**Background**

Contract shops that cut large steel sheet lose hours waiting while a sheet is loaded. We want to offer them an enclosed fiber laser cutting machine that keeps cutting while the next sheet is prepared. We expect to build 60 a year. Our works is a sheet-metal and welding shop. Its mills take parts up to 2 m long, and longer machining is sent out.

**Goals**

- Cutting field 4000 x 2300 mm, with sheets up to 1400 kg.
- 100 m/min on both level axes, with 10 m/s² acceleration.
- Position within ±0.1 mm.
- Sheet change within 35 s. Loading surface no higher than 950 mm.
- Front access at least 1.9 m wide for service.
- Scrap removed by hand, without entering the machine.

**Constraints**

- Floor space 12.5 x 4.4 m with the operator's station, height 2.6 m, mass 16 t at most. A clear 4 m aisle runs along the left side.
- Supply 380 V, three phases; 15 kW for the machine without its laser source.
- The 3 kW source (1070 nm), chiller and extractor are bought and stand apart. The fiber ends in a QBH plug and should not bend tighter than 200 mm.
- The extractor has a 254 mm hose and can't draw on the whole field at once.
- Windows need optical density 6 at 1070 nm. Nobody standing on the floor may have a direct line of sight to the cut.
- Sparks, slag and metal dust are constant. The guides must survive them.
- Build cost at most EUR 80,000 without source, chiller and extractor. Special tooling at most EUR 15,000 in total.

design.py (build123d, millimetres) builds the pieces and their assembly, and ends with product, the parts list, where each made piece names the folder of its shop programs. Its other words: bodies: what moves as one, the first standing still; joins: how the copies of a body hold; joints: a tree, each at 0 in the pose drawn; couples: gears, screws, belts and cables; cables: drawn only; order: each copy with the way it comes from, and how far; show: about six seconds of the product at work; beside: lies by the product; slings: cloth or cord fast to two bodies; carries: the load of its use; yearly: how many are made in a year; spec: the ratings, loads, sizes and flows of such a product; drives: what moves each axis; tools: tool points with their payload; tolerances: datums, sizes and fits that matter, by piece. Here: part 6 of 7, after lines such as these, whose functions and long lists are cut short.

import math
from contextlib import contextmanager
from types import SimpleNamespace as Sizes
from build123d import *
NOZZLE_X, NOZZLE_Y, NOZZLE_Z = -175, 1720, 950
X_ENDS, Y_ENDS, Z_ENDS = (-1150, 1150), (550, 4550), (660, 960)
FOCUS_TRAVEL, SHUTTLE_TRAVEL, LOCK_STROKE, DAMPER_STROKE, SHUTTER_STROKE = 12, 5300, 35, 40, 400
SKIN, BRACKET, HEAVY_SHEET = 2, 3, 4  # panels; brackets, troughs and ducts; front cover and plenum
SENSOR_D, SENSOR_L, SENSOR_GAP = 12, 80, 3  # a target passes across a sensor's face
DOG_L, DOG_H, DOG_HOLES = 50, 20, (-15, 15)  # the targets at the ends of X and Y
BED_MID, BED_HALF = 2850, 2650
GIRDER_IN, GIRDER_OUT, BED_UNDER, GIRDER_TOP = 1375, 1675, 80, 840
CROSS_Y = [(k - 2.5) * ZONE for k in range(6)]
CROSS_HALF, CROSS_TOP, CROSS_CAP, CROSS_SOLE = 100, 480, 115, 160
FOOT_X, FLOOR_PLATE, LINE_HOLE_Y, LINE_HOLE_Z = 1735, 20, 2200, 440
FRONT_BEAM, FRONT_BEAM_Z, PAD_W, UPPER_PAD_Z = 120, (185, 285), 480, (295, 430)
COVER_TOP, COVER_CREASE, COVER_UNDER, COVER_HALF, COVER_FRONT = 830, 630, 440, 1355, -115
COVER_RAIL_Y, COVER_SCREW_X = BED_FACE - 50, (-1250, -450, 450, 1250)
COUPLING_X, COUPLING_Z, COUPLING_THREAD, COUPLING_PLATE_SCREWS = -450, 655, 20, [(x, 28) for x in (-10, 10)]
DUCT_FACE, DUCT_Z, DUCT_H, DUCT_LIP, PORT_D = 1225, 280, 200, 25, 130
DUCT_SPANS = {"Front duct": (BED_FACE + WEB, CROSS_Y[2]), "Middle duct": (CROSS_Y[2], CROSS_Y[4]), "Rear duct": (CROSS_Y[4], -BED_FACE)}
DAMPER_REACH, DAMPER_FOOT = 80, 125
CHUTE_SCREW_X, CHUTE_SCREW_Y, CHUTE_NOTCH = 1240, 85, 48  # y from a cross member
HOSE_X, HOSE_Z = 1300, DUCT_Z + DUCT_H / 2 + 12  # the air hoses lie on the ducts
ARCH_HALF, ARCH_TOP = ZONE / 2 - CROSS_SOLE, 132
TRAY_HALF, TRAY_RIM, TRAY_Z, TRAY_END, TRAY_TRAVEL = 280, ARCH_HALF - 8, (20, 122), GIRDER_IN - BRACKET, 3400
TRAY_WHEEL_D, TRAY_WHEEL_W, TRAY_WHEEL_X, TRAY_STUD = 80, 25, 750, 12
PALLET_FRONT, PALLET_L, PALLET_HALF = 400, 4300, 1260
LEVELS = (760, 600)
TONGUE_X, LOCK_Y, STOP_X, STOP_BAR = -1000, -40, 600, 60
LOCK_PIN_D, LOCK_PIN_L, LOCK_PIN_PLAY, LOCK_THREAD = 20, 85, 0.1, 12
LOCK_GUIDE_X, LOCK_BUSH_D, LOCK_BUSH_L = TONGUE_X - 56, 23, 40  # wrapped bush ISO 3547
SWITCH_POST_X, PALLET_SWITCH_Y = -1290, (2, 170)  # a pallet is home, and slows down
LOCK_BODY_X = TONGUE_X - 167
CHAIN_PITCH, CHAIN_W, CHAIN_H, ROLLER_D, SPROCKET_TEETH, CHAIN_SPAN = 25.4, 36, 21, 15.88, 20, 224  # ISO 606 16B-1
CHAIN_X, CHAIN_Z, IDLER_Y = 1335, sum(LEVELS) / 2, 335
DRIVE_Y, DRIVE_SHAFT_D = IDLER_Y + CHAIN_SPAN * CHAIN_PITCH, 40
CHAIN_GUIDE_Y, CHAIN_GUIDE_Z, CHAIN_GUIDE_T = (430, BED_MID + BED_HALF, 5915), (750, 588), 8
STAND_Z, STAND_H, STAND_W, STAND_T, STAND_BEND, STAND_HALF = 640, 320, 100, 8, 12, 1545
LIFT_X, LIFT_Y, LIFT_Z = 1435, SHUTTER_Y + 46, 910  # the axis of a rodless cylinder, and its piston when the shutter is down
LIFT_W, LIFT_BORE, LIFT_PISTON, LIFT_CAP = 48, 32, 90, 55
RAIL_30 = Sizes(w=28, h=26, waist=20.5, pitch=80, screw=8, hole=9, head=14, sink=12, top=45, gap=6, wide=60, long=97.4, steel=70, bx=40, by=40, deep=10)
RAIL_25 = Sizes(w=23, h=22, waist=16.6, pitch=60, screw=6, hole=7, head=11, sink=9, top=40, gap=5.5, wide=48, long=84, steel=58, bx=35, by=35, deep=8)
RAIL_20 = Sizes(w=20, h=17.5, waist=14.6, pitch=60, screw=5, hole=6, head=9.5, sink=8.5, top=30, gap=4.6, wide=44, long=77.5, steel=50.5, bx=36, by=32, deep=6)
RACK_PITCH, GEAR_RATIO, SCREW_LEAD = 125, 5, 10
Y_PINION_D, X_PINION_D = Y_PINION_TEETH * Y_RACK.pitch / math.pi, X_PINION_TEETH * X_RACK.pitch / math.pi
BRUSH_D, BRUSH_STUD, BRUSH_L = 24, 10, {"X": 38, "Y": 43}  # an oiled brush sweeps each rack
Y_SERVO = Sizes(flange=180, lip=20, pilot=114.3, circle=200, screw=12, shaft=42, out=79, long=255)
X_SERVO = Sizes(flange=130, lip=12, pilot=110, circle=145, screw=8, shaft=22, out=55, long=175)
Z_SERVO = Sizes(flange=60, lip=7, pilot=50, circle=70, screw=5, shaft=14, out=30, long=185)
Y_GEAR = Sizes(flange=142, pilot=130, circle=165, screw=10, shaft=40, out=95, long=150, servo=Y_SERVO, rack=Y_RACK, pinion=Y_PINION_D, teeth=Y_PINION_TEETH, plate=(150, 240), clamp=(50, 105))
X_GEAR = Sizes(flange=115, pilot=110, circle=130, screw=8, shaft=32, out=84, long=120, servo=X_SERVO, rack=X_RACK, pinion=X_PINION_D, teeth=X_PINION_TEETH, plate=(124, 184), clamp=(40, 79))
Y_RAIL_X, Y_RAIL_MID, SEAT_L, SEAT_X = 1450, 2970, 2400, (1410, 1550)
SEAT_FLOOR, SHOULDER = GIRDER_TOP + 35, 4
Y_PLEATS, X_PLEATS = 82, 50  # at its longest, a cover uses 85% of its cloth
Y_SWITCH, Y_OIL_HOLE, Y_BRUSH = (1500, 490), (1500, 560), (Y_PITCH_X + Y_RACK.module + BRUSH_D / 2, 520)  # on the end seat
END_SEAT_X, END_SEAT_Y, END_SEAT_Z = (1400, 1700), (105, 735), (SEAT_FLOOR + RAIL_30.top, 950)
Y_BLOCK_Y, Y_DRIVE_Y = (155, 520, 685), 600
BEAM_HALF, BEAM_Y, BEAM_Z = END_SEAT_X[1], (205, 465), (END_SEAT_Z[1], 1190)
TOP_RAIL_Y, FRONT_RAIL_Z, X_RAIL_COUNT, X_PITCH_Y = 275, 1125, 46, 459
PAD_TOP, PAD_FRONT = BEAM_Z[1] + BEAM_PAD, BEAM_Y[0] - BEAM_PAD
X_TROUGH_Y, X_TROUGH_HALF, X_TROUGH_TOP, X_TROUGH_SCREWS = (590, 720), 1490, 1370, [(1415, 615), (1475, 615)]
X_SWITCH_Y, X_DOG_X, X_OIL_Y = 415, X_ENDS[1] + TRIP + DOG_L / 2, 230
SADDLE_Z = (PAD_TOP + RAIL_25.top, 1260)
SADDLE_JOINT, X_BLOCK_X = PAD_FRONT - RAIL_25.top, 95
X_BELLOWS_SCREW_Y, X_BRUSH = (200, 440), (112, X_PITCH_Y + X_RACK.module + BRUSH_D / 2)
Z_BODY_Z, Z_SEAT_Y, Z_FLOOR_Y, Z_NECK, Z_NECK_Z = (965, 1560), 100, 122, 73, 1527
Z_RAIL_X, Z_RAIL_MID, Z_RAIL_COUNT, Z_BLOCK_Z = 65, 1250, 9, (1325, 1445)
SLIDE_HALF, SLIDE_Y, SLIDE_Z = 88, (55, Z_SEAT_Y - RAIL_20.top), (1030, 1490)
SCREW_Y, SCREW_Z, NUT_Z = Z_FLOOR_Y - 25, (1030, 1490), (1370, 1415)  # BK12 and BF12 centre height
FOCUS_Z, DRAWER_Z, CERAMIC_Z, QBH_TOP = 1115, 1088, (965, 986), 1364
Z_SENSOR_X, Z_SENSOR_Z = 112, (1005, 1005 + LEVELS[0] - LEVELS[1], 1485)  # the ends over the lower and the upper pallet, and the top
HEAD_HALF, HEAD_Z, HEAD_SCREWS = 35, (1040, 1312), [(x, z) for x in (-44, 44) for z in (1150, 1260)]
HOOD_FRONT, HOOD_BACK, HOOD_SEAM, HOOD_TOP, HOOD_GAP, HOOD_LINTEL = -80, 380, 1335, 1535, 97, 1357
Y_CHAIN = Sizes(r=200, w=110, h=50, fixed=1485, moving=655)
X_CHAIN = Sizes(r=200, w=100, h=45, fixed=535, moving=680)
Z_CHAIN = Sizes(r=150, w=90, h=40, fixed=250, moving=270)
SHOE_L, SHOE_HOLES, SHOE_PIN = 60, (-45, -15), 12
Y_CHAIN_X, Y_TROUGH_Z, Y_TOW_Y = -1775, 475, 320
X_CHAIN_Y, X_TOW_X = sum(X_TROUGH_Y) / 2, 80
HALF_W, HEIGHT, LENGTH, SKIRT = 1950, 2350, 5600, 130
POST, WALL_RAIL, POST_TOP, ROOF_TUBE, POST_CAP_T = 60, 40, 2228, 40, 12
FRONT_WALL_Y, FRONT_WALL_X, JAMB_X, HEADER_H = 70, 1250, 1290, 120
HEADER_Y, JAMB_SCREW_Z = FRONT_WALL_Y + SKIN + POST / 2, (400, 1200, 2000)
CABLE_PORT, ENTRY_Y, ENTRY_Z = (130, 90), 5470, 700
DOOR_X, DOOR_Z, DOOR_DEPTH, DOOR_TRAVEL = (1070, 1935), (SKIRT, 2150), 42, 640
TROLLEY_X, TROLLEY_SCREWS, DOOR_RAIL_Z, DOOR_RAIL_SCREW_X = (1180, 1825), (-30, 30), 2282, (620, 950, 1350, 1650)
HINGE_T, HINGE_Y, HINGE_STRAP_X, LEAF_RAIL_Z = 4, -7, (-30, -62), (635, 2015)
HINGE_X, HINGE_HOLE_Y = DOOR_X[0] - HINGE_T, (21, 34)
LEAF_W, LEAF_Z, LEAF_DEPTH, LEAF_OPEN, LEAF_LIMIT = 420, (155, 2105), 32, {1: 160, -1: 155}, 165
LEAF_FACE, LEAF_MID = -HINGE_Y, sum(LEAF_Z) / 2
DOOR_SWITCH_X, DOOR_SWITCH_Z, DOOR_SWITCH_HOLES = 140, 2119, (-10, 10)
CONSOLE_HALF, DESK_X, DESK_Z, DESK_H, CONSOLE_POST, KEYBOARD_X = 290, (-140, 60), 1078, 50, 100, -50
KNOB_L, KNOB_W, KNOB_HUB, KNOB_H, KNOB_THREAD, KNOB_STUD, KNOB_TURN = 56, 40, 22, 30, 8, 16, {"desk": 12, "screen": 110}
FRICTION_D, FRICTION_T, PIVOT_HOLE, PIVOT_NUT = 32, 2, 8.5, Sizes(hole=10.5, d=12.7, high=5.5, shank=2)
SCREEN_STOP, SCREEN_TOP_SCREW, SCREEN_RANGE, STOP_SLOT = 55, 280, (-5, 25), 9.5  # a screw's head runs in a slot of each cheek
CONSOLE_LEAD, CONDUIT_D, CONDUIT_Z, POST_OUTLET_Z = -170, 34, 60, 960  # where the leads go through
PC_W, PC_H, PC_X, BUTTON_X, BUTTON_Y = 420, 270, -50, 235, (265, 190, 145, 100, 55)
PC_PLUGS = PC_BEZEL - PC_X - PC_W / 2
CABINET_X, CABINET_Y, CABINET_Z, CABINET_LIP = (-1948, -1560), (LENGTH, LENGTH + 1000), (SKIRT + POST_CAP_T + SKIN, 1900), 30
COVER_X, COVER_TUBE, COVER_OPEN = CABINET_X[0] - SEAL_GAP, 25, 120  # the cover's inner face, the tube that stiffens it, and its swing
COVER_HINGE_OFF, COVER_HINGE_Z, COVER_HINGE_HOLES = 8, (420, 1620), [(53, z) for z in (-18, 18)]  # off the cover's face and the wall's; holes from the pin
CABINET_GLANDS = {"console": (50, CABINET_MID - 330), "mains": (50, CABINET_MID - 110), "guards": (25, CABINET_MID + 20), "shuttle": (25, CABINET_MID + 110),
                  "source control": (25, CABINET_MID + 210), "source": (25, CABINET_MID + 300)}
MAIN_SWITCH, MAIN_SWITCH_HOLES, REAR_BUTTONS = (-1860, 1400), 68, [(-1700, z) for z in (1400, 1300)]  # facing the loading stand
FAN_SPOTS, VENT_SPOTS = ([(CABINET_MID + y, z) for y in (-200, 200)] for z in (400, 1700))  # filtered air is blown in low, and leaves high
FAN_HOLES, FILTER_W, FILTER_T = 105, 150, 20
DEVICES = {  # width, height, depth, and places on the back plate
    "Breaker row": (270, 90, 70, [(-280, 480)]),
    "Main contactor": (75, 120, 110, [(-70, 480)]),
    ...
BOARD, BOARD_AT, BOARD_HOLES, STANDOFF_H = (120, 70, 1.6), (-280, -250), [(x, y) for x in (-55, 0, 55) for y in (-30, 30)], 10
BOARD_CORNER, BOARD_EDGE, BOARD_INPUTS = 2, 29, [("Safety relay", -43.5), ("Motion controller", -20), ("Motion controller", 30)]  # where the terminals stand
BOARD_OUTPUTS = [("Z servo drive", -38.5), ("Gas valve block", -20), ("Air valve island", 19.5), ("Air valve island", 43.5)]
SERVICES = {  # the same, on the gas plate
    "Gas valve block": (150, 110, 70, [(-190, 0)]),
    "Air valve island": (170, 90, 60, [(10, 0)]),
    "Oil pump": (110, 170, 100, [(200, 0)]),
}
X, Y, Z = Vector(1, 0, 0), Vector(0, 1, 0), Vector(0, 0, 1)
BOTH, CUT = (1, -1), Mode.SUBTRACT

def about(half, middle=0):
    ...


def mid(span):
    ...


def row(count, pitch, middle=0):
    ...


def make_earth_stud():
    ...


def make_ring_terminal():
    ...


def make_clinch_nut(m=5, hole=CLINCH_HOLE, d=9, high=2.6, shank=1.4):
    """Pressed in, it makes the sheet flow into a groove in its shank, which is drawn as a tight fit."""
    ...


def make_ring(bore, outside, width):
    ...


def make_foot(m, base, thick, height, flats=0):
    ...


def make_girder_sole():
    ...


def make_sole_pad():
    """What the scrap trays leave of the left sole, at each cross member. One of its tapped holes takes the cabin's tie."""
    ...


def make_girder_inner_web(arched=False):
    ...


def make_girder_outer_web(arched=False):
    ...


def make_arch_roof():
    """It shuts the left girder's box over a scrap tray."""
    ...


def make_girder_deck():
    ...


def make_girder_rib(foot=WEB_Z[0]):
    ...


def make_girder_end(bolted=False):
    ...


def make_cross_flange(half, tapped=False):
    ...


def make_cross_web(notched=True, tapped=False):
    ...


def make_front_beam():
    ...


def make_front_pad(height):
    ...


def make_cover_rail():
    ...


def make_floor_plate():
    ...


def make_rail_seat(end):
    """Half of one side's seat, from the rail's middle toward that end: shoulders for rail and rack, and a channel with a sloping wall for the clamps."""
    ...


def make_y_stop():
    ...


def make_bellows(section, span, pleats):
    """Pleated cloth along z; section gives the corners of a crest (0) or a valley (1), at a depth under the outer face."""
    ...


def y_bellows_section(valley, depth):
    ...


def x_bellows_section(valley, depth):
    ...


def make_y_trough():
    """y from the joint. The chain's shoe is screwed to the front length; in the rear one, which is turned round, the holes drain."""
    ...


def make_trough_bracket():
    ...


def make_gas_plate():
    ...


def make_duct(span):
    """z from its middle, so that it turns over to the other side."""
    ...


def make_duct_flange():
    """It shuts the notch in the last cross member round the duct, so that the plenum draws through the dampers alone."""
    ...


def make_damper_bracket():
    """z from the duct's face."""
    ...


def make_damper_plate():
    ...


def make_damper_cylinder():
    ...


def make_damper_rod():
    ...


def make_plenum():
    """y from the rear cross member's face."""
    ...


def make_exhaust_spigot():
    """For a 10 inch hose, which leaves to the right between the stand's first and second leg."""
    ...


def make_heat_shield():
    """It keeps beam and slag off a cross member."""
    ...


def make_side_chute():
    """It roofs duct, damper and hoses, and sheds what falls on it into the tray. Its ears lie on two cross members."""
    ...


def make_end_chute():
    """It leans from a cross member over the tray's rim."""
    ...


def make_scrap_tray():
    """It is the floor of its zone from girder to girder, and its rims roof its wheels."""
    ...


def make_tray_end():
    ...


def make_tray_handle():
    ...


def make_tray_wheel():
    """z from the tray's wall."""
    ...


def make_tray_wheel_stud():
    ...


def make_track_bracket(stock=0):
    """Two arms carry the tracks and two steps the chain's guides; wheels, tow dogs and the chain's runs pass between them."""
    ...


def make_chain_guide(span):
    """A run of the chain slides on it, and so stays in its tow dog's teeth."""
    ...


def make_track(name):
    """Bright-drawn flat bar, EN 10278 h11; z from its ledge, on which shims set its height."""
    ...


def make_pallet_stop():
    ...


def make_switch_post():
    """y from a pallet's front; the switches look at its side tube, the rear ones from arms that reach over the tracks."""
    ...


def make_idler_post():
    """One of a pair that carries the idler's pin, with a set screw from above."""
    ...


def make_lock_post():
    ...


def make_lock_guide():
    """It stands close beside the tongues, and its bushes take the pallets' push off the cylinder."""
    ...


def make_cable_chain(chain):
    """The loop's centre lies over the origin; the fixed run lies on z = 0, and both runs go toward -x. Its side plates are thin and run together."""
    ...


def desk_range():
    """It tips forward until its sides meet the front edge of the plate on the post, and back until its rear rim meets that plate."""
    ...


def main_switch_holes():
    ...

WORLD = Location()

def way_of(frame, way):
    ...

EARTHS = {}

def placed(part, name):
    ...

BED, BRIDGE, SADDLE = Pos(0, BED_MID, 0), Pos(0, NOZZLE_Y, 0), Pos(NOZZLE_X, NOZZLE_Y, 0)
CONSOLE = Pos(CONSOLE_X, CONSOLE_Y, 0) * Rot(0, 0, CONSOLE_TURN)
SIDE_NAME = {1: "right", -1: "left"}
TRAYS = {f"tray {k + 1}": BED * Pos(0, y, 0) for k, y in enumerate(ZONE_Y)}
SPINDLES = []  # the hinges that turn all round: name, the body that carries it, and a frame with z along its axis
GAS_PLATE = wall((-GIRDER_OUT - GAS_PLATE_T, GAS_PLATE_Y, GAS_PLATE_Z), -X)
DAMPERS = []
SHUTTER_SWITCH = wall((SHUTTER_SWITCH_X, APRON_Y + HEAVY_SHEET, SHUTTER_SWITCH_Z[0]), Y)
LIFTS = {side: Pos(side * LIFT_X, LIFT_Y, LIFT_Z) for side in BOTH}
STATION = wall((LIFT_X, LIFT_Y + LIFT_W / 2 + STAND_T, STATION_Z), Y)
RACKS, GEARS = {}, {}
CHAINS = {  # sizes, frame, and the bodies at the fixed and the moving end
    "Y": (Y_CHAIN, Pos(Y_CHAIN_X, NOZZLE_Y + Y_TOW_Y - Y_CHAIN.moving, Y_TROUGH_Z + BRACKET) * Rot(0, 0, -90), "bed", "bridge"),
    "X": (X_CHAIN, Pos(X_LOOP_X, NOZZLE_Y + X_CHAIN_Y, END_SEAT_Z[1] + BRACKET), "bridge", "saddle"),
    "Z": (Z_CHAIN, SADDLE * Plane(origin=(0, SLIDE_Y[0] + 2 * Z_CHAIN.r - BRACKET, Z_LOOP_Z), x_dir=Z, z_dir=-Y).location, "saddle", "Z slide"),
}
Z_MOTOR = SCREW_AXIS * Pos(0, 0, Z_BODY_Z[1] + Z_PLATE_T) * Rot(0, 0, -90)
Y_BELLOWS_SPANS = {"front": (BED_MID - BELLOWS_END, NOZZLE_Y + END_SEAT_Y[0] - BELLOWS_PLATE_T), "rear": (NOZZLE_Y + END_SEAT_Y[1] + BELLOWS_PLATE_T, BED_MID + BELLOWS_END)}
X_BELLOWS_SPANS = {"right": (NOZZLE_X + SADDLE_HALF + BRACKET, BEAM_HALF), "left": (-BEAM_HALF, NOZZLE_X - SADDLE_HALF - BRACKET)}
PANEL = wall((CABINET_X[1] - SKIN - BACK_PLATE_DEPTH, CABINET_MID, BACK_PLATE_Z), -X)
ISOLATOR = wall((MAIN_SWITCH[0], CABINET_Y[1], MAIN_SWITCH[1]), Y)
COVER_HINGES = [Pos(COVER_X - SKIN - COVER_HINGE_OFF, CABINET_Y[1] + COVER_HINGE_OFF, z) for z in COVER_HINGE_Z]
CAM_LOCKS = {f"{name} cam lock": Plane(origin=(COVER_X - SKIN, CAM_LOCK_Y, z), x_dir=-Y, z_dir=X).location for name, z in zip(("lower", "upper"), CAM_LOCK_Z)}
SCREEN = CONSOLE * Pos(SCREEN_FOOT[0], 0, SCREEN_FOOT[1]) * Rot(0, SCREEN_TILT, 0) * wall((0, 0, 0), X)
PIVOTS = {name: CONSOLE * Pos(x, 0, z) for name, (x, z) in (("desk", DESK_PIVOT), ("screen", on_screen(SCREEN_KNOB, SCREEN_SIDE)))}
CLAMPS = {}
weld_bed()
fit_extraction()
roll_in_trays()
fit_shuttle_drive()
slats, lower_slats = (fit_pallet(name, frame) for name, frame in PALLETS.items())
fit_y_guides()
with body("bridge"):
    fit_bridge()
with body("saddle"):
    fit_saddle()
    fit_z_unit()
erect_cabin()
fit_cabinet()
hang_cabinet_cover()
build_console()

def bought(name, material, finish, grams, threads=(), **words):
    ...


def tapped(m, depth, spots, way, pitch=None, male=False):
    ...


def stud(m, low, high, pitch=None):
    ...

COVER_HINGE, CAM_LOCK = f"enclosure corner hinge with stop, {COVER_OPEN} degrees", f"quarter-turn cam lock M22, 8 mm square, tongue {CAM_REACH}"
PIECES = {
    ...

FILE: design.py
    "Air filter": bought(f"filter grille {FILTER_W} with a G3 mat, IP54", "ABS", "grey plastic", 160),
    "Cover hinge": bought(COVER_HINGE, "steel", "zinc steel", 180),
    "Cover hinge leaf": bought(COVER_HINGE, "steel", "zinc steel", 135, tapped(5, HINGE_T, [(COVER_HINGE_OFF, -u, v) for u, v in COVER_HINGE_HOLES], -X)),
    "Cam lock": bought(CAM_LOCK, "zinc", "chrome", 50, stud(22, 0, 18, 1.5)),
    "Cam lock spindle": bought(CAM_LOCK, "zinc", "chrome", 13, tapped(5, 12, [(0, 0, 21.8)], -Z)),
    "Cam lock tongue": bought(CAM_LOCK, "steel", "zinc steel", 28),
    "Wire duct": bought("slotted wire duct 50 x 60", "PVC", "grey plastic", 400),
    "Standoff": {"bought": f"STANDOFF M3x{STANDOFF_H + SKIN}"},
    "Main switch": bought("isolator 400 V 63 A, three poles, for panel mounting", "PA6", "grey plastic", 450, tapped(5, 12, [(x, y, 0) for x, y in main_switch_holes()], -Z)),
    "Main switch handle": bought("padlockable handle 88 x 88", "PA6", "red plastic", 110),
    "Breaker row": bought("circuit breakers 50 A, 20 A and four 6 A on a DIN rail", "PA6", "white plastic", 2400),
    "Branch breakers": bought("circuit breakers on a DIN rail: three-pole 25 A, 25 A and 10 A, single-pole 16 A and 6 A", "PA6", "white plastic", 1500),
    "Main contactor": bought("contactor 380 V 65 A, 24 V coil", "PA6", "grey plastic", 1400),
    "Safety relay": bought("safety relay 24 V, two channels, with instant and delayed contacts", "PA6", "yellow plastic", 300),
    "Power supply": bought("power supply 220 V to 24 V 10 A", "aluminium", "aluminium", 900),
    "Line filter": bought("line filter 380 V 50 A", "steel", "zinc steel", 1800),
    "Y servo drive": bought("servo drive 380 V 5 kW, 16.5 A, 42 A peak, with braking resistor and dynamic brake", "aluminium", "black plastic", 4500),
    "X servo drive": bought("servo drive 220 V 1.5 kW, 11.6 A, 28 A peak, with braking resistor and dynamic brake", "aluminium", "black plastic", 2000),
    "Z servo drive": bought("servo drive 220 V 400 W, 2.8 A, 10 A peak", "aluminium", "black plastic", 900),
    "Shuttle inverter": bought("inverter 380 V 2.2 kW, 5.1 A, with brake output, torque limit and safe torque off", "PC-ABS", "grey plastic", 1800),
    "Motion controller": bought("laser motion controller, 24 V, four axes, with PWM, enable and 0-10 V outputs for the source", "steel", "black paint", 700),
    "Height controller": bought("capacitive height controller, 24 V", "aluminium", "black paint", 600),
    "Terminal row": bought("terminal blocks 800 V 57 A on a DIN rail, with earth terminals", "PA6", "grey plastic", 1100),
    "Gas valve block": bought("cutting gas block, 25 bar, with proportional and two solenoid valves, 24 V", "aluminium", "anodised aluminium", 2600),
    "Air valve island": bought("valve island, eleven 5/2 valves and one 5/3 with exhaust centre, 24 V, with regulated outlets", "aluminium", "anodised aluminium", 1500),
    "Oil pump": bought("central oil pump with timer, 220 V 20 W, 1.5 l", "PC", "#c9a23a plastic", 2200),
    "Panel PC": bought("panel PC with 17 inch screen, 220 V 90 W", "aluminium", "black plastic", 5200),
    "Keyboard": bought("keyboard, USB", "ABS", "black plastic", 550),
    "Stop button": bought("emergency stop button 22 mm, 40 mm head, twist release, 2 NC", "PA6", "red plastic", 70, stud(22, -13, 0, 1.5)),
    "Push button": bought("push button 22 mm, 24 V, 1 NO", "PA6", "green plastic", 40, stud(22, -13, 0, 1.5)),
    "Hold button": bought("push button 22 mm, 24 V, 2 NO", "PA6", "green plastic", 50, stud(22, -13, 0, 1.5)),
    "Stop station": bought("emergency stop button in a box 68 x 68, twist release, 2 NC", "PC", "yellow plastic", 190),
    "Button nut": bought("fixing nut M22 x 1.5", "PA6", "black plastic", 3, tapped(22, 6, [(0, 0, 0)], Z, 1.5)),
    "Clamp knob": bought(f"oval clamping knob {KNOB_L} x {KNOB_W} with a steel stud M{KNOB_THREAD} x {KNOB_STUD}", "PA6", "red plastic", 35, stud(KNOB_THREAD, -KNOB_STUD, 0)),
    "Friction washer": bought(f"friction washer {PIVOT_HOLE} x {FRICTION_D} x {FRICTION_T}, resin-bonded fibre", "phenolic laminate", "black plastic", 2),
    "Pivot nut": bought(f"self-clinching nut M{KNOB_THREAD} for sheet from 2 mm", "steel", "zinc steel", 4, tapped(KNOB_THREAD, PIVOT_NUT.shank + PIVOT_NUT.high, [(0, 0, -PIVOT_NUT.shank)], Z)),
}

# ---- How it moves


def slide(name, on, moves, at, axis, low, high, **words):
    return {"name": name, "type": "slide", "on": on, "moves": moves, "at": list(at), "axis": list(axis), "range": [low, high], **words}


def travel(ends, now):
    return ends[0] - now, ends[1] - now


WAY_CLEAR = {"lock": -LOCK_STROKE, "shutter": SHUTTER_STROKE}
JOINTS = [
    slide("Y", "bed", "bridge", (0, NOZZLE_Y + mid(BEAM_Y), SEAT_FLOOR), Y, *travel(Y_ENDS, NOZZLE_Y)),
    slide("X", "bridge", "saddle", (NOZZLE_X, NOZZLE_Y + TOP_RAIL_Y, PAD_TOP), X, *travel(X_ENDS, NOZZLE_X)),
    slide("Z", "saddle", "Z slide", (NOZZLE_X, NOZZLE_Y + Z_SEAT_Y, mid(Z_BLOCK_Z)), Z, *travel(Z_ENDS, NOZZLE_Z)),  # its lower half is for the lower pallet, and the middle switch bars it over the upper
    slide("focus", "Z slide", "focus lens", (NOZZLE_X, NOZZLE_Y, FOCUS_Z), Z, -FOCUS_TRAVEL, FOCUS_TRAVEL),
    slide("lock", "bed", "lock", (LOCK_BODY_X, PALLET_FRONT + LOCK_Y, CHAIN_Z), X, -LOCK_STROKE, 0),
    slide("shutter", "bed", "shutter", LIFTS[1].position, Z, 0, SHUTTER_STROKE),
    slide("shuttle", "bed", "upper pallet", (0, PALLET_FRONT + PALLET_L / 2, LEVELS[0]), Y, 0, SHUTTLE_TRAVEL, after=WAY_CLEAR, lifts_off=True),
    slide("lower shuttle", "bed", "lower pallet", (0, PALLET_FRONT + SHUTTLE_TRAVEL + PALLET_L / 2, LEVELS[1]), Y, -SHUTTLE_TRAVEL, 0, lifts_off=True),
    *[slide(name, "bed", name, frame.position, way_of(frame, Z), 0, DAMPER_STROKE) for name, frame, *_ in DAMPERS],
    *[slide(name, "bed", name, frame.position + Z * TRAY_WHEEL_D / 2, -X, 0, TRAY_TRAVEL, comes_out=True) for name, frame in TRAYS.items()],
    *[{"name": name, "type": "hinge", "on": on, "moves": name, "at": list(frame.position), "axis": way_of(frame, Z)} for name, on, frame in SPINDLES],
    *[slide(f"{name} door", "bed", f"{name} door", (side * mid(TROLLEY_X), FRONT_WALL_Y - 12, DOOR_RAIL_Z), -side * X, 0, DOOR_TRAVEL) for side, name in SIDE_NAME.items()],
    *[{"name": f"{name} leaf", "type": "hinge", "on": f"{name} door", "moves": f"{name} leaf", "at": [side * HINGE_X, HINGE_Y, LEAF_MID], "axis": [0, 0, -side], "range": [LEAF_OPEN[side] - LEAF_LIMIT, LEAF_OPEN[side]]} for side, name in SIDE_NAME.items()],
    {"name": "cabinet cover", "type": "hinge", "on": "bed", "moves": "cabinet cover", "at": list(COVER_HINGES[0].position), "axis": [0, 0, -1], "range": [0, COVER_OPEN], "after": {name: 90 for name in CAM_LOCKS}},
    *[{"name": name, "type": "hinge", "on": "cabinet cover", "moves": name, "at": list(lock.position), "axis": way_of(lock, Z), "range": [0, 90], "holds_by": [f"Cam lock tongue-{k + 1}", "Cabinet shell-1"]} for k, (name, lock) in enumerate(CAM_LOCKS.items())],
    *[{"name": name, "type": "hinge", "on": "bed", "moves": name, "at": list(PIVOTS[name].position), "axis": way_of(CONSOLE, Y), "range": list(swing), "holds_by": [CLAMPS[name][0], "Console cheek-1"]}
      for name, swing in (("desk", desk_range()), ("screen", SCREEN_RANGE))],
]

SPROCKET_TURN = 360 / (SPROCKET_TEETH * CHAIN_PITCH)  # degrees for each mm
COUPLES = [
    *[{"follows": f"{name} pinion", "drive": axis, "ratio": way * 360 / (math.pi * d), "between": [GEARS[name].pinion, RACKS[name].copy]}
      for name, axis, way, d in (("right Y", "Y", 1, Y_PINION_D), ("left Y", "Y", -1, Y_PINION_D), ("X", "X", -1, X_PINION_D))],
    *[{"follows": f"{name} rotor", "drive": f"{name} pinion", "ratio": GEAR_RATIO, "between": [gear.hub, gear.output], "unit": True} for name, gear in GEARS.items()],
    {"follows": "Z screw", "drive": "Z", "ratio": -360 / SCREW_LEAD, "between": ["Ball screw-1", "Ball nut-1"], "unit": True},
    {"follows": "drive sprocket", "drive": "shuttle", "ratio": -SPROCKET_TURN, "between": ["Drive sprocket-1", "Tow dog-1"], "belt": "Roller chain-1"},
    {"follows": "lower shuttle", "drive": "drive sprocket", "ratio": 1 / SPROCKET_TURN, "between": ["Tow dog-2", "Drive sprocket-1"], "belt": "Roller chain-1"},
    {"follows": "idler sprocket", "drive": "drive sprocket", "ratio": 1, "between": ["Idler sprocket-1", "Drive sprocket-1"], "belt": "Roller chain-1"},
]


def rack_force(gear, torque):
    return round(0.95 * torque * GEAR_RATIO * 2000 / gear.pinion)


DRIVES = [  # X and Y keep their rated force to 1500 rpm, 1000 and 1200 mm/s; at top speed they turn at 2500 and 2080 rpm
    *[{"joint": "Y", "by": GEARS[name].motor, "rated": rack_force(Y_GEAR, 28.6), "peak": rack_force(Y_GEAR, 71), "speed": 1667} for name in ("right Y", "left Y")],
    {"joint": "X", "by": GEARS["X"].motor, "rated": rack_force(X_GEAR, 8.3), "peak": rack_force(X_GEAR, 21), "speed": 1667},
    {"joint": "Z", "by": ["Z servo-1", "Z servo rotor-1"], "rated": 718, "peak": 2150, "speed": 500, "brake": True},
    {"joint": "focus", "by": ["Cutting head-1", "Focus carriage-1"], "rated": 30, "peak": 60, "speed": 100},
    {"joint": "shuttle", "by": ["Gearmotor-1", "Gearmotor shaft-1"], "rated": 8400, "peak": 12600, "speed": 242, "brake": True},
    {"joint": "lock", "by": ["Lock cylinder-1", "Lock slide-1"], "rated": 240, "peak": 370, "speed": 200},
    *[{"joint": "shutter", "by": [f"Shutter cylinder-{k}", f"Shutter carriage-{k}"], "rated": 410, "peak": 480, "speed": 300} for k in (1, 2)],
    *[{"joint": name, "by": cylinder, "rated": 410, "peak": 480, "speed": 200} for name, frame, cylinder in DAMPERS],
]

SHOW = [
    {"move": {"X": -350, "Y": -800, "right damper 1": DAMPER_STROKE, "left damper 1": DAMPER_STROKE}, "seconds": 1},
    {"move": {"Z": -112, "focus": -4}, "seconds": 0.4},
    *[{"move": move, "seconds": 0.4, "steady": True} for move in ({"X": 250}, {"Y": -400}, {"X": -350}, {"Y": -800})],
    {"move": {"Z": 0, "focus": 0}, "seconds": 0.4},
    {"move": {"X": 1200, "Y": 2000, **WAY_CLEAR, "right damper 1": 0, "left damper 1": 0}, "seconds": 1.5},
    {"move": {"shuttle": SHUTTLE_TRAVEL}, "seconds": 2},
    {"move": {"X": 0, "Y": 0, "Z": -270, "lock": 0, "shutter": 0}, "seconds": 1.5},
]

# 380 V 3~ N PE, 50 A: mains, isolator, breakers, line filter, main contactor, then a branch breaker for each of
#   two Y drives (25 A; 16.5 A, 42 A peak; 4 x 6 mm2 and an encoder lead to each motor) and the shuttle's inverter (10 A; 5.1 A; 4 x 1.5 mm2, and 2 x 1 for the brake).
# 220 V, from one phase each: X drive (16 A breaker; 11.6 A, 28 A peak; 4 x 2.5 mm2), Z drive (6 A breaker; 2.8 A, 10 A peak; 4 x 0.75 mm2, and 2 x 0.5 for the brake),
#   both with an encoder lead; ahead of the contactor, behind 20 A and on 6 A breakers, the two power supplies, two fans, the oil pump and the panel PC.
# 24 V, 10 A, logic: motion controller with the inputs of all inductive and reed switches, the output for the gas pressure, and the source's control lead
#   (enable, PWM, 0-10 V power, ready and alarm; 8 x 0.25 mm2, screened), height controller, focus motor (head lead), safety relays.
#   The middle Z switch ends Z's way down unless the lower pallet's home switch bridges it.
# 24 V, 10 A, loads: through the safety relay to the valve board, which switches the Z brake (0.3 A), two gas valves, five pairs of dampers, and both coils of the
#   5/3 valve of pallet lock and shutter. One draws the pins and lifts the shutter; the other pushes the pins in and pilots the check valves open, so that the shutter sinks
#   by its weight on throttles. With neither, as after a stop, pins and shutter stay where they are. The shuttle's brake is let go while the lock's pin goes in.
# The three stop buttons and both door switches run in two channels to the first safety relay. It opens the laser's interlock (source lead) and has the drives brake;
#   0.3 s later it drops the main contactor, which cuts all drives, and takes the 24 V from the valve board, so that the gas shuts and the Z brake closes.
#   The shutter's switch lies in the laser's interlock too.
# The hold button runs in two channels to the second safety relay, which frees the inverter's torque, limited to 1.5 kN at the chain, only while it is held.
# Earth: from the terminal row to a stud on each of cabinet, cover, bed, cabin and console, and to the head's slide; the motors have theirs in their leads.
# Oil lines branch at tees with metering valves, which aren't drawn

BEND, FIBER_D, FIBER_LANE = 200, 12, (-38, -8)
FIBER_BENDS = {"bed": 200, "bridge": 200, "saddle": Z_CHAIN.r, "Z slide": 200}  # its least radius on each body
POWER, SIGNAL, HOSE, WHITE, EARTH = "orange rubber", "black rubber", "blue plastic", "white plastic", "green and yellow plastic"


def cable(d, finish, corners, radii=None):
    """It runs straight from corner to corner, and rounds each at its body's radius, or as widely as its neighbours allow."""
    spots = [spot for name, spot in corners]
    legs = [b - a for a, b in zip(spots, spots[1:])]
    through = [(corners[0][0], spots[0], legs[0])]
    for (name, spot), a, b in zip(corners[1:], legs, legs[1:]):
        cut = radii[name] * math.tan(math.radians(a.get_angle(b) / 2)) if radii else min(BEND, 0.48 * a.length, 0.48 * b.length)
        straight = a.normalized().dot(b.normalized()) > 0.999
        through += [(name, spot, a)] if straight else [(name, spot - a.normalized() * cut, a), (name, spot + b.normalized() * cut, b)]
    through.append((corners[-1][0], spots[-1], legs[-1]))
    return {"d": d, "finish": finish, "through": [[name, [round(c, 1) for c in spot], way_of(WORLD, way.normalized())] for name, spot, way in through]}


def along(name, frame, *spots):
    return [(name, (frame * Pos(spot)).position) for spot in spots]


def terminal(device, copy=0, dx=0, rise=0):
    """From a device's terminal out into the room before the devices."""
    frame, (w, h, d, spots) = (PANEL, DEVICES[device]) if device in DEVICES else (GAS_PLATE, SERVICES[device])
    x, y = spots[copy][0] + dx, spots[copy][1] + 9 - h / 2
    return along("bed", frame, (x, y, d - 16), (x, y, (300 if device in DEVICES else 145) + rise))


def through_chain(axis, u, v):
    """A lane: u across the chain, v toward the inside of its loop."""
    chain, frame, fixed, towed = CHAINS[axis]
    low, high = chain.h / 2 + v, 2 * chain.r + chain.h / 2 - v
    return along(fixed, frame, (-chain.fixed - SHOE_L, u, low), (chain.r - v, u, low), (chain.r - v, u, high)) + along(towed, frame, (-chain.moving - SHOE_L, u, high))


def to_port(u, v):
    z = Y_TROUGH_Z + BRACKET + Y_CHAIN.h / 2 + v
    return along("bed", WORLD, *[(Y_CHAIN_X + u, LENGTH + y, z) for y in (220, 20, -20, -100)])


def to_bridge(u, v):
    """Through the Y chain, and up behind the left Y motor."""
    z = Y_TROUGH_Z + BRACKET + 2 * Y_CHAIN.r + Y_CHAIN.h / 2 - v
    return through_chain("Y", u, v) + along("bridge", BRIDGE, (Y_CHAIN_X + u, 520, z), (Y_CHAIN_X + u, 900 - u, z + 180))


def to_saddle(u, v):
    lane = min(v, 14)  # over the floor of the towed shoe
    z = END_SEAT_Z[1] + BRACKET + X_CHAIN.h / 2 + lane
    return to_bridge(u, v) + along("bridge", BRIDGE, (-1400, 900 - u, 1083 - v), (-1150, X_CHAIN_Y - u, 1060), (-800, X_CHAIN_Y - u, z)) + through_chain("X", -u, lane) + along("saddle", SADDLE, (-190 - u / 3, X_CHAIN_Y - u, z + 2 * (X_CHAIN.r - lane)))


def to_slide(u, v, lane, *tail):
    """Under the hood and over the Z chain."""
    beside = along("saddle", SADDLE, (-100 - u / 3, 250, 1345 - v), (-lane, 332, 1540))
    return to_saddle(u, v) + beside + through_chain("Z", lane, 0) + along("Z slide", SADDLE, (-lane, 32, 1560), *tail)


def to_head(u, v, lane, socket):
    x, y, z = socket
    return to_slide(u, v, lane, (x, y, max(z + 40, 1440)), socket)


def across_bridge(side, u, v, y, z):
    """From the Y chain down to the end seat on this side; on the right it goes round the trough's end, clear of the X chain's loop."""
    back, beyond = X_TROUGH_Y[1] + 4, X_TROUGH_HALF + 10
    behind = [(-1450, 780, 1150), (-1250, back, 1150), (beyond, back, 1150), (beyond, back, z)] if side > 0 else [(-1440, 800, 1150), (-1440, y, z)]
    return to_bridge(u, v) + along("bridge", BRIDGE, *behind)


def servo_socket(name, frame, servo, encoder, back=110):
    x, z = -servo.flange / 2 - 13, servo.long * (0.89 if encoder else 0.65)
    return along(name, frame, (x - back, 0, z), (x, 0, z))


def motor_leads():
    for encoder, v, finish in ((False, -11, POWER), (True, 8, SIGNAL)):
        for copy, (side, u) in enumerate(((-1, 42), (1, 24))):
            behind = along("bridge", BRIDGE, (-1450, 760, 1090 + 2 * v), (-1250, X_TROUGH_Y[1] + 10, 1090 + 2 * v), (1350, X_TROUGH_Y[1] + 10, 1090 + 2 * v), (1595, 860, 1100 + 2 * v)) if side > 0 else along("bridge", BRIDGE, (-1595, 858, 1100 + 2 * v))
            socket = servo_socket("bridge", GEARS[f"{SIDE_NAME[side]} Y"].sockets, Y_SERVO, encoder, 155)
            yield cable(7 if encoder else 16, finish, terminal("Y servo drive", copy, 34 * encoder - 17) + to_port(u, v) + to_bridge(u, v) + behind + socket)
        yield cable(7 if encoder else 11, finish, terminal("X servo drive", 0, 34 * encoder - 17) + to_port(8, v) + to_saddle(8, v) + along("saddle", SADDLE, (-130, 700, 1480)) + servo_socket("saddle", GEARS["X"].sockets, X_SERVO, encoder))
        inside = along("saddle", SADDLE, (-110, 400, 1400), (-58, 250, 1490), (-40, 230, 1620))
        yield cable(7 if encoder else 8, finish, terminal("Z servo drive", 0, 34 * encoder - 17) + to_port(-4, v) + to_saddle(-4, v) + inside + servo_socket("saddle", Z_MOTOR, Z_SERVO, encoder, 80))


def from_entry(k):
    z = ENTRY_Z + row(6, 30)[k]
    return along("bed", WORLD, (-HALF_W - 30, ENTRY_Y, z), (-HALF_W + 20, ENTRY_Y, z), (Y_CHAIN_X - 15, ENTRY_Y, z))


def into_trough(u, v, y=5150):
    return along("bed", WORLD, (Y_CHAIN_X + u, y, Y_TROUGH_Z + BRACKET + Y_CHAIN.h / 2 + v))


def fiber():
    """It takes the outer lane of each chain, and loops round beside the X motor and through the mast."""
    u, v = FIBER_LANE
    entry, y_run, x_run = ENTRY_Z + row(6, 30)[0], Y_TROUGH_Z + BRACKET + Y_CHAIN.h / 2 + v, END_SEAT_Z[1] + BRACKET + X_CHAIN.h / 2 + v
    x_lane, level, z_lane = X_CHAIN_Y - u, x_run + 2 * (X_CHAIN.r - v), SLIDE_Y[0] - BRACKET - Z_CHAIN.h / 2 + v
    way = along("bed", WORLD, (-HALF_W - 30, ENTRY_Y, entry), (-1745, ENTRY_Y, entry), (-1745, 5200, entry)) + into_trough(u, v, 4800) + through_chain("Y", u, v)
    way += along("bridge", BRIDGE, (Y_CHAIN_X + u, 450, y_run + 2 * (Y_CHAIN.r - v)), (Y_CHAIN_X + u, 920, 1085), (-1500, 920, 1085), (-1130, x_lane - 10, 1040), (-700, x_lane, x_run)) + through_chain("X", -u, v)
    way += along("saddle", SADDLE, (-230, x_lane, level), (-230, 445, level), (0, z_lane + 2 * (Z_CHAIN.r - v), level)) + through_chain("Z", 0, v)
    return cable(FIBER_D, "black plastic", way + along("Z slide", SADDLE, (0, z_lane, 1566), (0, 0, 1493), (0, 0, QBH_TOP + 95)), FIBER_BENDS)


def head_lines():
    top = HEAD_Z[1] + 18
    yield fiber()
    for k, (u, lane, x) in enumerate(((-16, 30, -26), (-26, -30, 26))):
        yield cable(6, HOSE, from_entry(k + 1) + into_trough(u, 8) + to_head(u, 8, lane, (x, -26, top)))
    yield cable(10, WHITE, terminal("Gas valve block", 0, -34) + into_trough(-26, -11, 4700) + to_head(-26, -11, 16, (-26, 36, top)))
    yield cable(8, SIGNAL, terminal("Height controller") + to_port(-15, -11) + to_head(-15, -11, -16, (26, 36, top)))
    yield cable(6, HOSE, terminal("Air valve island", 0, 68) + into_trough(16, 17, 4700) + to_slide(16, 17, 38, (-75, 20, 1440), (-75, 0, 1008), (-50, 0, 1008)))  # it cools the nozzle
    for k, (device, dx) in enumerate((("Gas valve block", 0), ("Gas valve block", 34), ("Air valve island", -51))):  # nitrogen, oxygen, air
        yield cable(10, HOSE, from_entry(k + 3) + along("bed", WORLD, (-1820, 5280, ENTRY_Z + 30 * k)) + terminal(device, 0, dx)[::-1])

def switch_leads():
    start = terminal("Motion controller")
    face, hole = Z_FLOOR_Y - 10, Z_SENSOR_Z[-1] - 60
    yield cable(5, SIGNAL, start + to_port(-36, 8) + to_saddle(-36, 8) + along("saddle", SADDLE, (-110, 400, 1470), (-80, 300, 1490), (Z_SENSOR_X, 280, 1490), (Z_SENSOR_X, 200, hole), (Z_SENSOR_X, Z_FLOOR_Y + 8, hole), (Z_SENSOR_X, face - 8, hole), (Z_SENSOR_X, face - 8, Z_SENSOR_Z[-1] - 16)))
    for lower, upper in zip(Z_SENSOR_Z, Z_SENSOR_Z[1:]):
        yield cable(4, SIGNAL, along("saddle", SADDLE, (Z_SENSOR_X - 12, face, upper - 16), (Z_SENSOR_X - 12, face, lower + 16)))
    tail = BEAM_Z[1] + DOG_H + SENSOR_GAP + SENSOR_L
    yield cable(4, SIGNAL, start + to_port(-36, 14) + to_saddle(-36, 14) + along("saddle", SADDLE, (-110, 400, tail + 40), (0, X_SWITCH_Y, tail + 40), (0, X_SWITCH_Y, tail)))
    (x, y), tail = Y_SWITCH, SEAT_FLOOR + SHOULDER + DOG_H + SENSOR_GAP + SENSOR_L
    for side in BOTH:
        yield cable(4, SIGNAL, start + to_port(-45, 8) + across_bridge(side, -45, 8, y + 20, tail + 50) + along("bridge", BRIDGE, (side * x, y, tail + 50), (side * x, y, tail)))
    hole = BED_MID - LINE_HOLE_Y
    home = along("bed", WORLD, (-1360, 535, 505), (-1355, 550, LINE_HOLE_Z), (-1355, hole, LINE_HOLE_Z), (-1705, hole, LINE_HOLE_Z), (-1705, hole, LINE_HOLE_Z - 40), (-1690, hole + 60, 150), (-1685, 5540, 150), (-1730, 5540, 497))
    home += to_port(45, -6)[::-1] + start[::-1]
    for y in PALLET_SWITCH_Y:
        for z in LEVELS:
            yield cable(4, SIGNAL, along("bed", WORLD, (-PALLET_HALF - SENSOR_GAP - SENSOR_L, PALLET_FRONT + y, z), (-1368, PALLET_FRONT + y, z)) + home)
    lock = (LOCK_BODY_X, PALLET_FRONT + LOCK_Y)
    yield cable(4, SIGNAL, along("bed", WORLD, (*lock, CHAIN_Z - 45), (*lock, 540), (-1360, lock[1], 540)) + home)
    y = HEADER_Y - POST / 2 - 15
    for side in BOTH:
        roof = [(side * DOOR_SWITCH_X, y, DOOR_SWITCH_Z + 12), (side * DOOR_SWITCH_X, y, 2195), (-500, y, 2195), (-500, 240, 2195), (-1830, 240, 2195), (-1830, 5540, 2195), (-1815, 5540, 535), (-1815, 5585, 535), (-1815, 5800, 535)]
        yield cable(5, "yellow plastic", along("bed", WORLD, *roof) + terminal("Safety relay", 0, side * 8.5)[::-1])


def up_gland(name, dx=0):
    """From the floor up through a gland in the cabinet's floor."""
    x, y = mid(CABINET_X) + dx, CABINET_GLANDS[name][1]
    return along("bed", WORLD, (x, y, 20), (x, y, 320))


def over_hinge(z):
    """A hanging loop from the cabinet's cover, which twists as that opens."""
    y = CABINET_Y[1] - 110
    return along("cabinet cover", WORLD, (COVER_X + 45, y, z)) + along("bed", WORLD, (COVER_X + 60, y + 50, z - 250), (COVER_X + 160, y + 50, z - 250), (COVER_X + 130, y + 30, z + 60))


def air_hoses():
    y, last = BED_MID + LINE_HOLE_Y, BED_MID + CROSS_Y[-1]
    through = [(-1890, y - 60, 580), (-1890, y, LINE_HOLE_Z - 10), (-1750, y, LINE_HOLE_Z), (-HOSE_X, y, LINE_HOLE_Z)]

    def on_duct(side, until):
        """Outside the cutting field and under the side chutes; those for the right side cross inside the last cross member."""
        over = [(-HOSE_X, y + 70, HOSE_Z), (-HOSE_X, last, HOSE_Z), (HOSE_X, last, HOSE_Z)] if side > 0 else [(-HOSE_X, y - 70, HOSE_Z)]
        return through + over + [(side * HOSE_X, until, HOSE_Z)]

    for name, frame, *_ in DAMPERS:
        side, middle = math.copysign(1, frame.position.X), frame.position.Y
        way = on_duct(side, middle + 80) + [(side * (DUCT_FACE - 50), middle, HOSE_Z + 8)]
        for z in (10, 77):
            yield cable(6, HOSE, terminal("Air valve island") + along("bed", WORLD, *way) + along("bed", frame, (0, 85, DAMPER_REACH + z), (0, 38, DAMPER_REACH + z)))
    notch, lock_y = (CHUTE_NOTCH - GIRDER_IN - 12, BED_MID + CROSS_Y[0] + CROSS_CAP + 25), PALLET_FRONT + LOCK_Y
    front = on_duct(-1, 700) + [(*notch, HOSE_Z), (*notch, 520), (notch[0], 290, 520)]
    for x in about(22, LOCK_BODY_X):
        yield cable(6, HOSE, terminal("Air valve island", 0, 34) + along("bed", WORLD, *front, (-1240, 290, 800), (x, lock_y, 800), (x, lock_y, CHAIN_Z + 59)))
    back = BED_MID + COVER_RAIL_Y + COVER_FRONT - SKIN + COUPLING_THREAD
    yield cable(6, HOSE, terminal("Air valve island", 0, 51) + along("bed", WORLD, *front, (-1000, 270, 560), (COUPLING_X, 260, COUPLING_Z), (COUPLING_X, back, COUPLING_Z)))
    under_apron, port = [(-1870, 5000, 560), (-1870, 5200, 300), (-1740, 5535, 300), (-1520, 5535, 60), (-1520, 5625, 60)], LIFT_Z - LIFT_PISTON / 2 - 15
    for side in BOTH:
        x = side * (GIRDER_IN + STAND_W + 8)
        yield cable(6, HOSE, terminal("Air valve island", 0, 34) + along("bed", WORLD, *under_apron, (x, 5625, 160), (x, 5625, 700), (x + side * 30, LIFT_Y, port), (side * (LIFT_X + LIFT_W / 2 + 14), LIFT_Y, port)))
        valve = side * (LIFT_X + LIFT_W / 2 + 7)
        pilot = [(x, 5632, 160), (x, 5632, port + 70), (valve, LIFT_Y, port + 70), (valve, LIFT_Y, port + 6)]
        yield cable(4, HOSE, terminal("Air valve island", 0, -34) + along("bed", WORLD, *under_apron, *pilot))


def oil_lines():
    """To every guide block, the ball nut and the three racks' brushes."""
    pump = terminal("Oil pump") + into_trough(34, 18, 4400)
    (x, y), z, half = Y_OIL_HOLE, END_SEAT_Z[0] - 9, RAIL_30.long / 2
    for side in BOTH:
        yield cable(4, WHITE, pump + across_bridge(side, 34, 18, y, 1010) + along("bridge", BRIDGE, (side * x, y, 1010), (side * x, y, z + 5)))
        for end, turn in ((Y_BLOCK_Y[0] + half, 30), (Y_BLOCK_Y[1] + half, 25), (Y_BLOCK_Y[2] - half, -25)):
            spots = (x, y, z + 5), (x, y, z - 4), (Y_RAIL_X + 36, y + math.copysign(20, end - y), z), (Y_RAIL_X + 36, end + turn, z), (Y_RAIL_X, end + turn, z), (Y_RAIL_X, end, z)
            yield cable(4, WHITE, along("bridge", BRIDGE, *[(side * u, v, w) for u, v, w in spots]))
        yield cable(4, WHITE, along("bridge", BRIDGE, (side * x, y, z + 5), (side * x, y, z - 4), (side * (x + 20), Y_BRUSH[1], z + 3), (side * (Y_BRUSH[0] - 7), Y_BRUSH[1], z + 3)))
    (x, y), z = X_BRUSH, SADDLE_Z[1] + 60
    yield cable(4, WHITE, to_saddle(34, 18)[-2:] + along("saddle", SADDLE, (-x - 20, HOOD_BACK + 15, z), (x, HOOD_BACK + 15, z), (x, y, z), (x, y, SADDLE_Z[0] + BRUSH_STUD)))
    tee, end = (0, X_OIL_Y, SADDLE_Z[0] - 8), X_BLOCK_X - RAIL_25.long / 2
    yield cable(4, WHITE, pump + to_saddle(34, 18) + along("saddle", SADDLE, (-100, X_OIL_Y + 30, 1440), (0, X_OIL_Y, 1440), tee))
    for side in BOTH:
        yield cable(4, WHITE, along("saddle", SADDLE, tee, (0, TOP_RAIL_Y, tee[2]), (side * end, TOP_RAIL_Y, tee[2])))
        yield cable(4, WHITE, along("saddle", SADDLE, tee, (0, SADDLE_JOINT + 8, tee[2]), (0, SADDLE_JOINT + 8, FRONT_RAIL_Z), (side * end, SADDLE_JOINT + 8, FRONT_RAIL_Z)))
    y, z = SLIDE_Y[1] + 6, mid(Z_BLOCK_Z)
    for side in BOTH:
        tee = (side * Z_RAIL_X, y, z)
        yield cable(4, WHITE, pump + to_slide(34, 18, -side * 8, (side * 93, 40, 1500), (side * 93, 45, z), (side * 93, y, z), tee))
        for way in BOTH:
            yield cable(4, WHITE, along("Z slide", SADDLE, tee, (*tee[:2], z + way * (Z_BLOCK_Z[1] - z - RAIL_20.long / 2))))
    yield cable(4, WHITE, along("Z slide", SADDLE, (Z_RAIL_X, y, z), (40, y, z), (40, y, NUT_Z[1] + 5), (40, SCREW_Y, NUT_Z[1] + 5), (24, SCREW_Y, NUT_Z[1] + 5)))


def earth_wires():
    def lug(name, on="bed"):
        return along(on, EARTHS[name], (0, 60, 12), (0, 20, 3))

    start = terminal("Terminal row", 0, 230)
    yield cable(6, EARTH, start + lug("cabinet"))
    yield cable(6, EARTH, start + over_hinge(700)[::-1] + lug("cover", "cabinet cover"))
    yield cable(6, EARTH, start + to_port(52, 30) + along("bed", WORLD, (-1700, 5450, 612)) + lug("bed"))
    yield cable(6, EARTH, start + to_port(-40, 42) + along("bed", WORLD, (-1815, 5470, 560), (-1878, 5470, 560)) + lug("cabin"))
    yield cable(5, EARTH, start + to_port(0, 17) + to_slide(0, 17, 23) + lug("slide", "Z slide"))
    yield cable(5, EARTH, up_gland("console", 5)[1:] + start[::-1])
    yield cable(4, EARTH, along("screen", SCREEN, (PC_PLUGS, 118, 30), (PC_PLUGS - 40, 118, 24)) + lug("console", "screen"))  # from the earth of the PC's supply plug


def cabinet_wiring():
    supply, load = (along("bed", ISOLATOR, (0, side * 200, -50), (0, side * 38, -50)) for side in (-1, 1))
    yield cable(28, SIGNAL, along("bed", WORLD, (-2300, CABINET_GLANDS["mains"][1], 14)) + up_gland("mains") + supply)
    yield cable(16, SIGNAL, load[::-1] + terminal("Breaker row", 0, -34)[::-1])
    yield cable(10, SIGNAL, along("bed", WORLD, (-2300, CABINET_GLANDS["source"][1], 5)) + up_gland("source") + terminal("Safety relay")[::-1])
    yield cable(10, SIGNAL, along("bed", WORLD, (-2300, CABINET_GLANDS["source control"][1], 5)) + up_gland("source control") + terminal("Motion controller", 0, 68)[::-1])
    guards, beside = CABINET_GLANDS["guards"][1], GIRDER_IN + STAND_W + 25
    switch = along("bed", SHUTTER_SWITCH, (0, -12, 26), (0, -200, 26)) + along("bed", WORLD, (-beside, 5850, 250), (-beside, 5900, 8))
    reed = along("bed", LIFTS[-1], (-LIFT_W / 2, 0, SHUTTER_STROKE), (LIFT_X - beside, 0, SHUTTER_STROKE)) + along("bed", WORLD, (-beside, LIFT_Y, 300), (-beside, 5860, 260), (-beside, 5910, 8))
    station = along("bed", STATION, (0, -34, 28), (0, -250, 28)) + along("bed", WORLD, (beside, 5850, 850), (beside, 5850, 8), (-1300, 5850, 8))
    for dx, lead, device in ((-5, switch, "Safety relay"), (0, reed, "Motion controller"), (5, station, "Safety relay")):
        yield cable(5, SIGNAL, lead + along("bed", WORLD, (-beside, guards, 8)) + up_gland("guards", dx) + terminal(device)[::-1])
    yield cable(5, SIGNAL, terminal("Power supply", 1, 17) + terminal("Safety relay", 0, 17)[::-1])
    for copy, (x, z) in enumerate(REAR_BUTTONS):
        yield cable(5, SIGNAL, along("bed", WORLD, (x, CABINET_Y[1] - 45, z), (x, CABINET_Y[1] - 70, z), (x - 105, CABINET_Y[1] - 70, z), (x - 105, CABINET_Y[1] - 110, z), (x - 150, CABINET_Y[1] - 150, z)) + terminal("Safety relay", copy)[::-1])
    for source, device, u in (("Terminal row", "Oil pump", 10), ("Motion controller", "Gas valve block", 20)):
        yield cable(7, SIGNAL, terminal(source) + to_port(u, 35) + terminal(device, 0, -17)[::-1])
    links = [("Breaker row", "Line filter", 0, 16), ("Line filter", "Main contactor", 0, 16), ("Main contactor", "Branch breakers", 0, 16),
             *[("Branch breakers", *load) for load in (("Y servo drive", 0, 12), ("Y servo drive", 1, 12), ("X servo drive", 0, 9), ("Z servo drive", 0, 7), ("Shuttle inverter", 0, 9))],
             ("Power supply", "Safety relay", 1, 5), ("Shuttle inverter", "Safety relay", 1, 5), ("Breaker row", "Power supply", 0, 7), ("Breaker row", "Power supply", 1, 7), ("Safety relay", "Main contactor", 0, 5),
             ("Power supply", "Safety relay", 0, 5), ("Power supply", "Motion controller", 0, 5), ("Power supply", "Height controller", 0, 5), ("Breaker row", "Terminal row", 0, 7),
             *[("Motion controller", name, copy, 6) for name, copy in (("Safety relay", 0), ("Safety relay", 1), ("Y servo drive", 0), ("Y servo drive", 1), ("X servo drive", 0), ("Z servo drive", 0), ("Shuttle inverter", 0), ("Height controller", 0))]]
    for k, (source, load, copy, d) in enumerate(links):
        yield cable(d, SIGNAL, terminal(source, rise=-3 * k) + terminal(load, copy, rise=-3 * k)[::-1])
    board = PANEL * Pos(*BOARD_AT, STANDOFF_H + BOARD[2])
    for y, ends in ((BOARD_EDGE, BOARD_INPUTS), (-BOARD_EDGE, BOARD_OUTPUTS)):
        for device, x in ends:
            far = terminal(device)[::-1] if device in DEVICES else to_port(-20 + x / 2, 35) + terminal(device, 0, 17)[::-1]
            yield cable(5 if device in DEVICES else 7, SIGNAL, along("bed", board, (x, y + math.copysign(5.5, y), 2.5), (x, 2.2 * y, 2.5), (x, 2.2 * y, 240)) + far)
    for y, z in FAN_SPOTS:
        yield cable(5, SIGNAL, along("cabinet cover", WORLD, (COVER_X + 20, y, z + 60), (COVER_X + 20, y, z + 120)) + over_hinge(z + 120) + terminal("Terminal row", 0, 34)[::-1])
    box = (GIRDER_IN + STAND_T + 260, DRIVE_Y + 250, CHAIN_Z + 125)
    floor = along("bed", WORLD, box, (box[0] + 160, *box[1:]), (box[0] + 160, box[1], 8), (-1300, box[1], 8), (-1500, CABINET_GLANDS["shuttle"][1], 12))
    yield cable(14, POWER, floor + up_gland("shuttle") + terminal("Shuttle inverter")[::-1])


def console_leads():
    floor = along("bed", WORLD, (1330, -500, 18), (1560, 150, 18), (1560, 5490, 18), (-1754, 5490, 18))
    yield cable(CONDUIT_D, SIGNAL, along("bed", CONSOLE, (-CONSOLE_POST / 2 + 10, 0, CONDUIT_Z), (-260, 0, CONDUIT_Z)) + floor + up_gland("console"))
    for dx, device in ((-10, "Safety relay"), (0, "Motion controller"), (10, "Terminal row")):
        yield cable(6, SIGNAL, up_gland("console", dx)[1:] + terminal(device)[::-1])
    y, side = CONSOLE_LEAD, PC_PLUGS
    ends = ([(y, 110, 30), (side, 110, 30)], [(y, 70, 24), (side, 70, 24)], [(y - 30, 60, 35), (13 - BUTTON_X, 90, 35), (13 - BUTTON_X, BUTTON_Y[0], 35)])
    for k, ((x, low), end) in enumerate(zip(((200, 590), (128, 640), (128, 620)), ends)):  # the PC's supply and network, and the buttons; their loops let the screen tilt
        dy = 7 * k - 7
        post = along("bed", CONSOLE, (-40, dy, CONDUIT_Z), (0, dy, CONDUIT_Z), (0, dy, POST_OUTLET_Z), (85, dy, POST_OUTLET_Z), (85, dy - 40, low), (x, y + dy, low), (x, y + dy, POST_OUTLET_Z))
        yield cable(6, WHITE, post + along("screen", SCREEN, (y + dy, -35, 30), (y + dy, 15, 30), *end))
    for a, b in zip(BUTTON_Y, BUTTON_Y[1:]):
        yield cable(4, SIGNAL, along("screen", SCREEN, (-BUTTON_X, a - 4, 45), (-BUTTON_X, a - 4, 59), (-BUTTON_X, b + 4, 59), (-BUTTON_X, b + 4, 45)))
    keyboard = along("desk", CONSOLE, (KEYBOARD_X + 60, y, DESK_Z + 6), (DESK_X[1] + 20, y, DESK_Z + 6), (DESK_X[1] + 20, y, DESK_Z - 35))
    yield cable(4, SIGNAL, keyboard + along("screen", SCREEN, (y, -28, 22), (y, 15, 22), (y + 10, 50, 22), (side, 50, 22)))


CABLES = [*motor_leads(), *head_lines(), *switch_leads(), *air_hoses(), *oil_lines(), *earth_wires(), *cabinet_wiring(), *console_leads()]


def port_ways():
    """Where the cables cross the cabinet's port, and the thickest at each place."""
    ways = {}
    for line in sorted(CABLES, key=lambda line: line["d"]):
        spots = [spot for name, spot, way in line["through"]]
        for (x0, y0, z0), (x1, y1, z1) in zip(spots, spots[1:]):
            if min(y0, y1) < LENGTH < max(y0, y1) and x0 < CABINET_X[1] and z0 > CABINET_Z[0]:
                ways[round(mid((x0, x1))), round(mid((z0, z1)))] = line["d"]
    return ways


if __name__ == "__main__":
    assembly = Compound(children=[
        *placed(make_cable_chain(Y_CHAIN), "Cable drag chain Y"),  # Cable drag chain Y
        *placed(make_cable_chain(X_CHAIN), "Cable drag chain X"),  # Cable drag chain X
        *placed(make_cable_chain(Z_CHAIN), "Cable drag chain Z"),  # Cable drag chain Z
        *placed(make_bellows(y_bellows_section, Y_BELLOWS_SPANS["front"], Y_PLEATS), "Bellows cover Y front"),  # Bellows cover Y front
        *placed(make_bellows(y_bellows_section, Y_BELLOWS_SPANS["rear"], Y_PLEATS), "Bellows cover Y rear"),  # Bellows cover Y rear
        *placed(make_bellows(x_bellows_section, X_BELLOWS_SPANS["right"], X_PLEATS), "Bellows cover X right"),  # Bellows cover X right
        *placed(make_bellows(x_bellows_section, X_BELLOWS_SPANS["left"], X_PLEATS), "Bellows cover X left"),  # Bellows cover X left
        *placed(make_cross_flange(CROSS_SOLE), "Cross sole"),  # Cross sole
        *placed(make_cross_web(notched=False), "Front cross web"),  # Front cross web
        *placed(make_cross_web(), "Cross web"),  # Cross web
        *placed(make_cross_flange(CROSS_CAP, tapped=True), "Cross cap"),  # Cross cap
        *placed(make_cross_web(tapped=True), "Rear cross web"),  # Rear cross web
        *placed(make_end_chute(), "End chute"),  # End chute
        *placed(make_girder_sole(), "Girder sole"),  # Girder sole
        *placed(make_girder_inner_web(), "Girder inner web"),  # Girder inner web
        *placed(make_girder_rib(), "Girder rib"),  # Girder rib
        *placed(make_girder_outer_web(), "Girder outer web"),  # Girder outer web
        *placed(make_girder_end(), "Girder front end"),  # Girder front end
        *placed(make_girder_end(bolted=True), "Girder rear end"),  # Girder rear end
        *placed(make_girder_deck(), "Girder deck"),  # Girder deck
        *placed(make_girder_inner_web(arched=True), "Arched inner web"),  # Arched inner web
        *placed(make_sole_pad(), "Sole pad"),  # Sole pad
        *placed(make_arch_roof(), "Arch roof"),  # Arch roof
        *placed(make_girder_rib(ARCH_TOP + HEAVY_SHEET), "Arch rib"),  # Arch rib
        *placed(make_girder_outer_web(arched=True), "Arched outer web"),  # Arched outer web
        *placed(make_front_beam(), "Front beam"),  # Front beam
        *placed(make_front_pad(FRONT_BEAM_Z[0] - BED_UNDER), "Lower pad"),  # Lower pad
        *placed(make_front_pad(UPPER_PAD_Z[1] - UPPER_PAD_Z[0]), "Upper pad"),  # Upper pad
        *placed(make_cover_rail(), "Cover rail"),  # Cover rail
        *placed(make_pallet_stop(), "Pallet stop"),  # Pallet stop
        *placed(make_idler_post(), "Idler post"),  # Idler post
        *placed(make_switch_post(), "Switch post"),  # Switch post
        *placed(make_lock_post(), "Lock post"),  # Lock post
        *placed(make_lock_guide(), "Lock guide"),  # Lock guide
        *placed(make_ring(LOCK_PIN_D, LOCK_BUSH_D + 0.05, LOCK_BUSH_L), "Lock bush"),  # Lock bush
        *placed(make_track_bracket(), "Track bracket"),  # Track bracket
        *placed(make_track("Bed"), "Bed track"),  # Bed track
        *placed(make_chain_guide(CHAIN_GUIDE_Y[:2]), "Bed chain guide"),  # Bed chain guide
        *placed(make_rail_seat(1), "Rail seat A"),  # Rail seat A
        *placed(make_rail_seat(-1), "Rail seat B"),  # Rail seat B
        *placed(make_y_stop(), "Y stop"),  # Y stop
        *placed(make_trough_bracket(), "Trough bracket"),  # Trough bracket
        *placed(make_y_trough(), "Y trough"),  # Y trough
        *placed(make_gas_plate(), "Gas plate"),  # Gas plate
        *placed(make_earth_stud(), "Earth stud"),  # Earth stud
        *placed(make_ring_terminal(), "Ring terminal"),  # Ring terminal
        *placed(make_foot(24, 120, 20, 120, flats=36), "Machine foot"),  # Machine foot
        *placed(make_floor_plate(), "Floor plate"),  # Floor plate
        *placed(make_duct(DUCT_SPANS["Front duct"]), "Front duct"),  # Front duct
        *placed(make_clinch_nut(), "Clinch nut"),  # Clinch nut
        *placed(make_duct(DUCT_SPANS["Middle duct"]), "Middle duct"),  # Middle duct
        *placed(make_duct(DUCT_SPANS["Rear duct"]), "Rear duct"),  # Rear duct
        *placed(make_duct_flange(), "Duct flange"),  # Duct flange
        *placed(make_damper_bracket(), "Damper bracket"),  # Damper bracket
        *placed(make_damper_cylinder(), "Damper cylinder"),  # Damper cylinder
        *placed(make_damper_rod(), "Damper rod"),  # Damper rod
        *placed(make_damper_plate(), "Damper plate"),  # Damper plate
        *placed(make_plenum(), "Plenum"),  # Plenum
        *placed(make_exhaust_spigot(), "Exhaust spigot"),  # Exhaust spigot
        *placed(make_scrap_tray(), "Scrap tray"),  # Scrap tray
        *placed(make_tray_end(), "Tray end"),  # Tray end
        *placed(make_tray_handle(), "Tray handle"),  # Tray handle
        *placed(make_tray_wheel_stud(), "Tray wheel stud"),  # Tray wheel stud
        *placed(make_tray_wheel(), "Tray wheel"),  # Tray wheel
        *placed(make_side_chute(), "Side chute"),  # Side chute
        *placed(make_heat_shield(), "Heat shield"),  # Heat shield
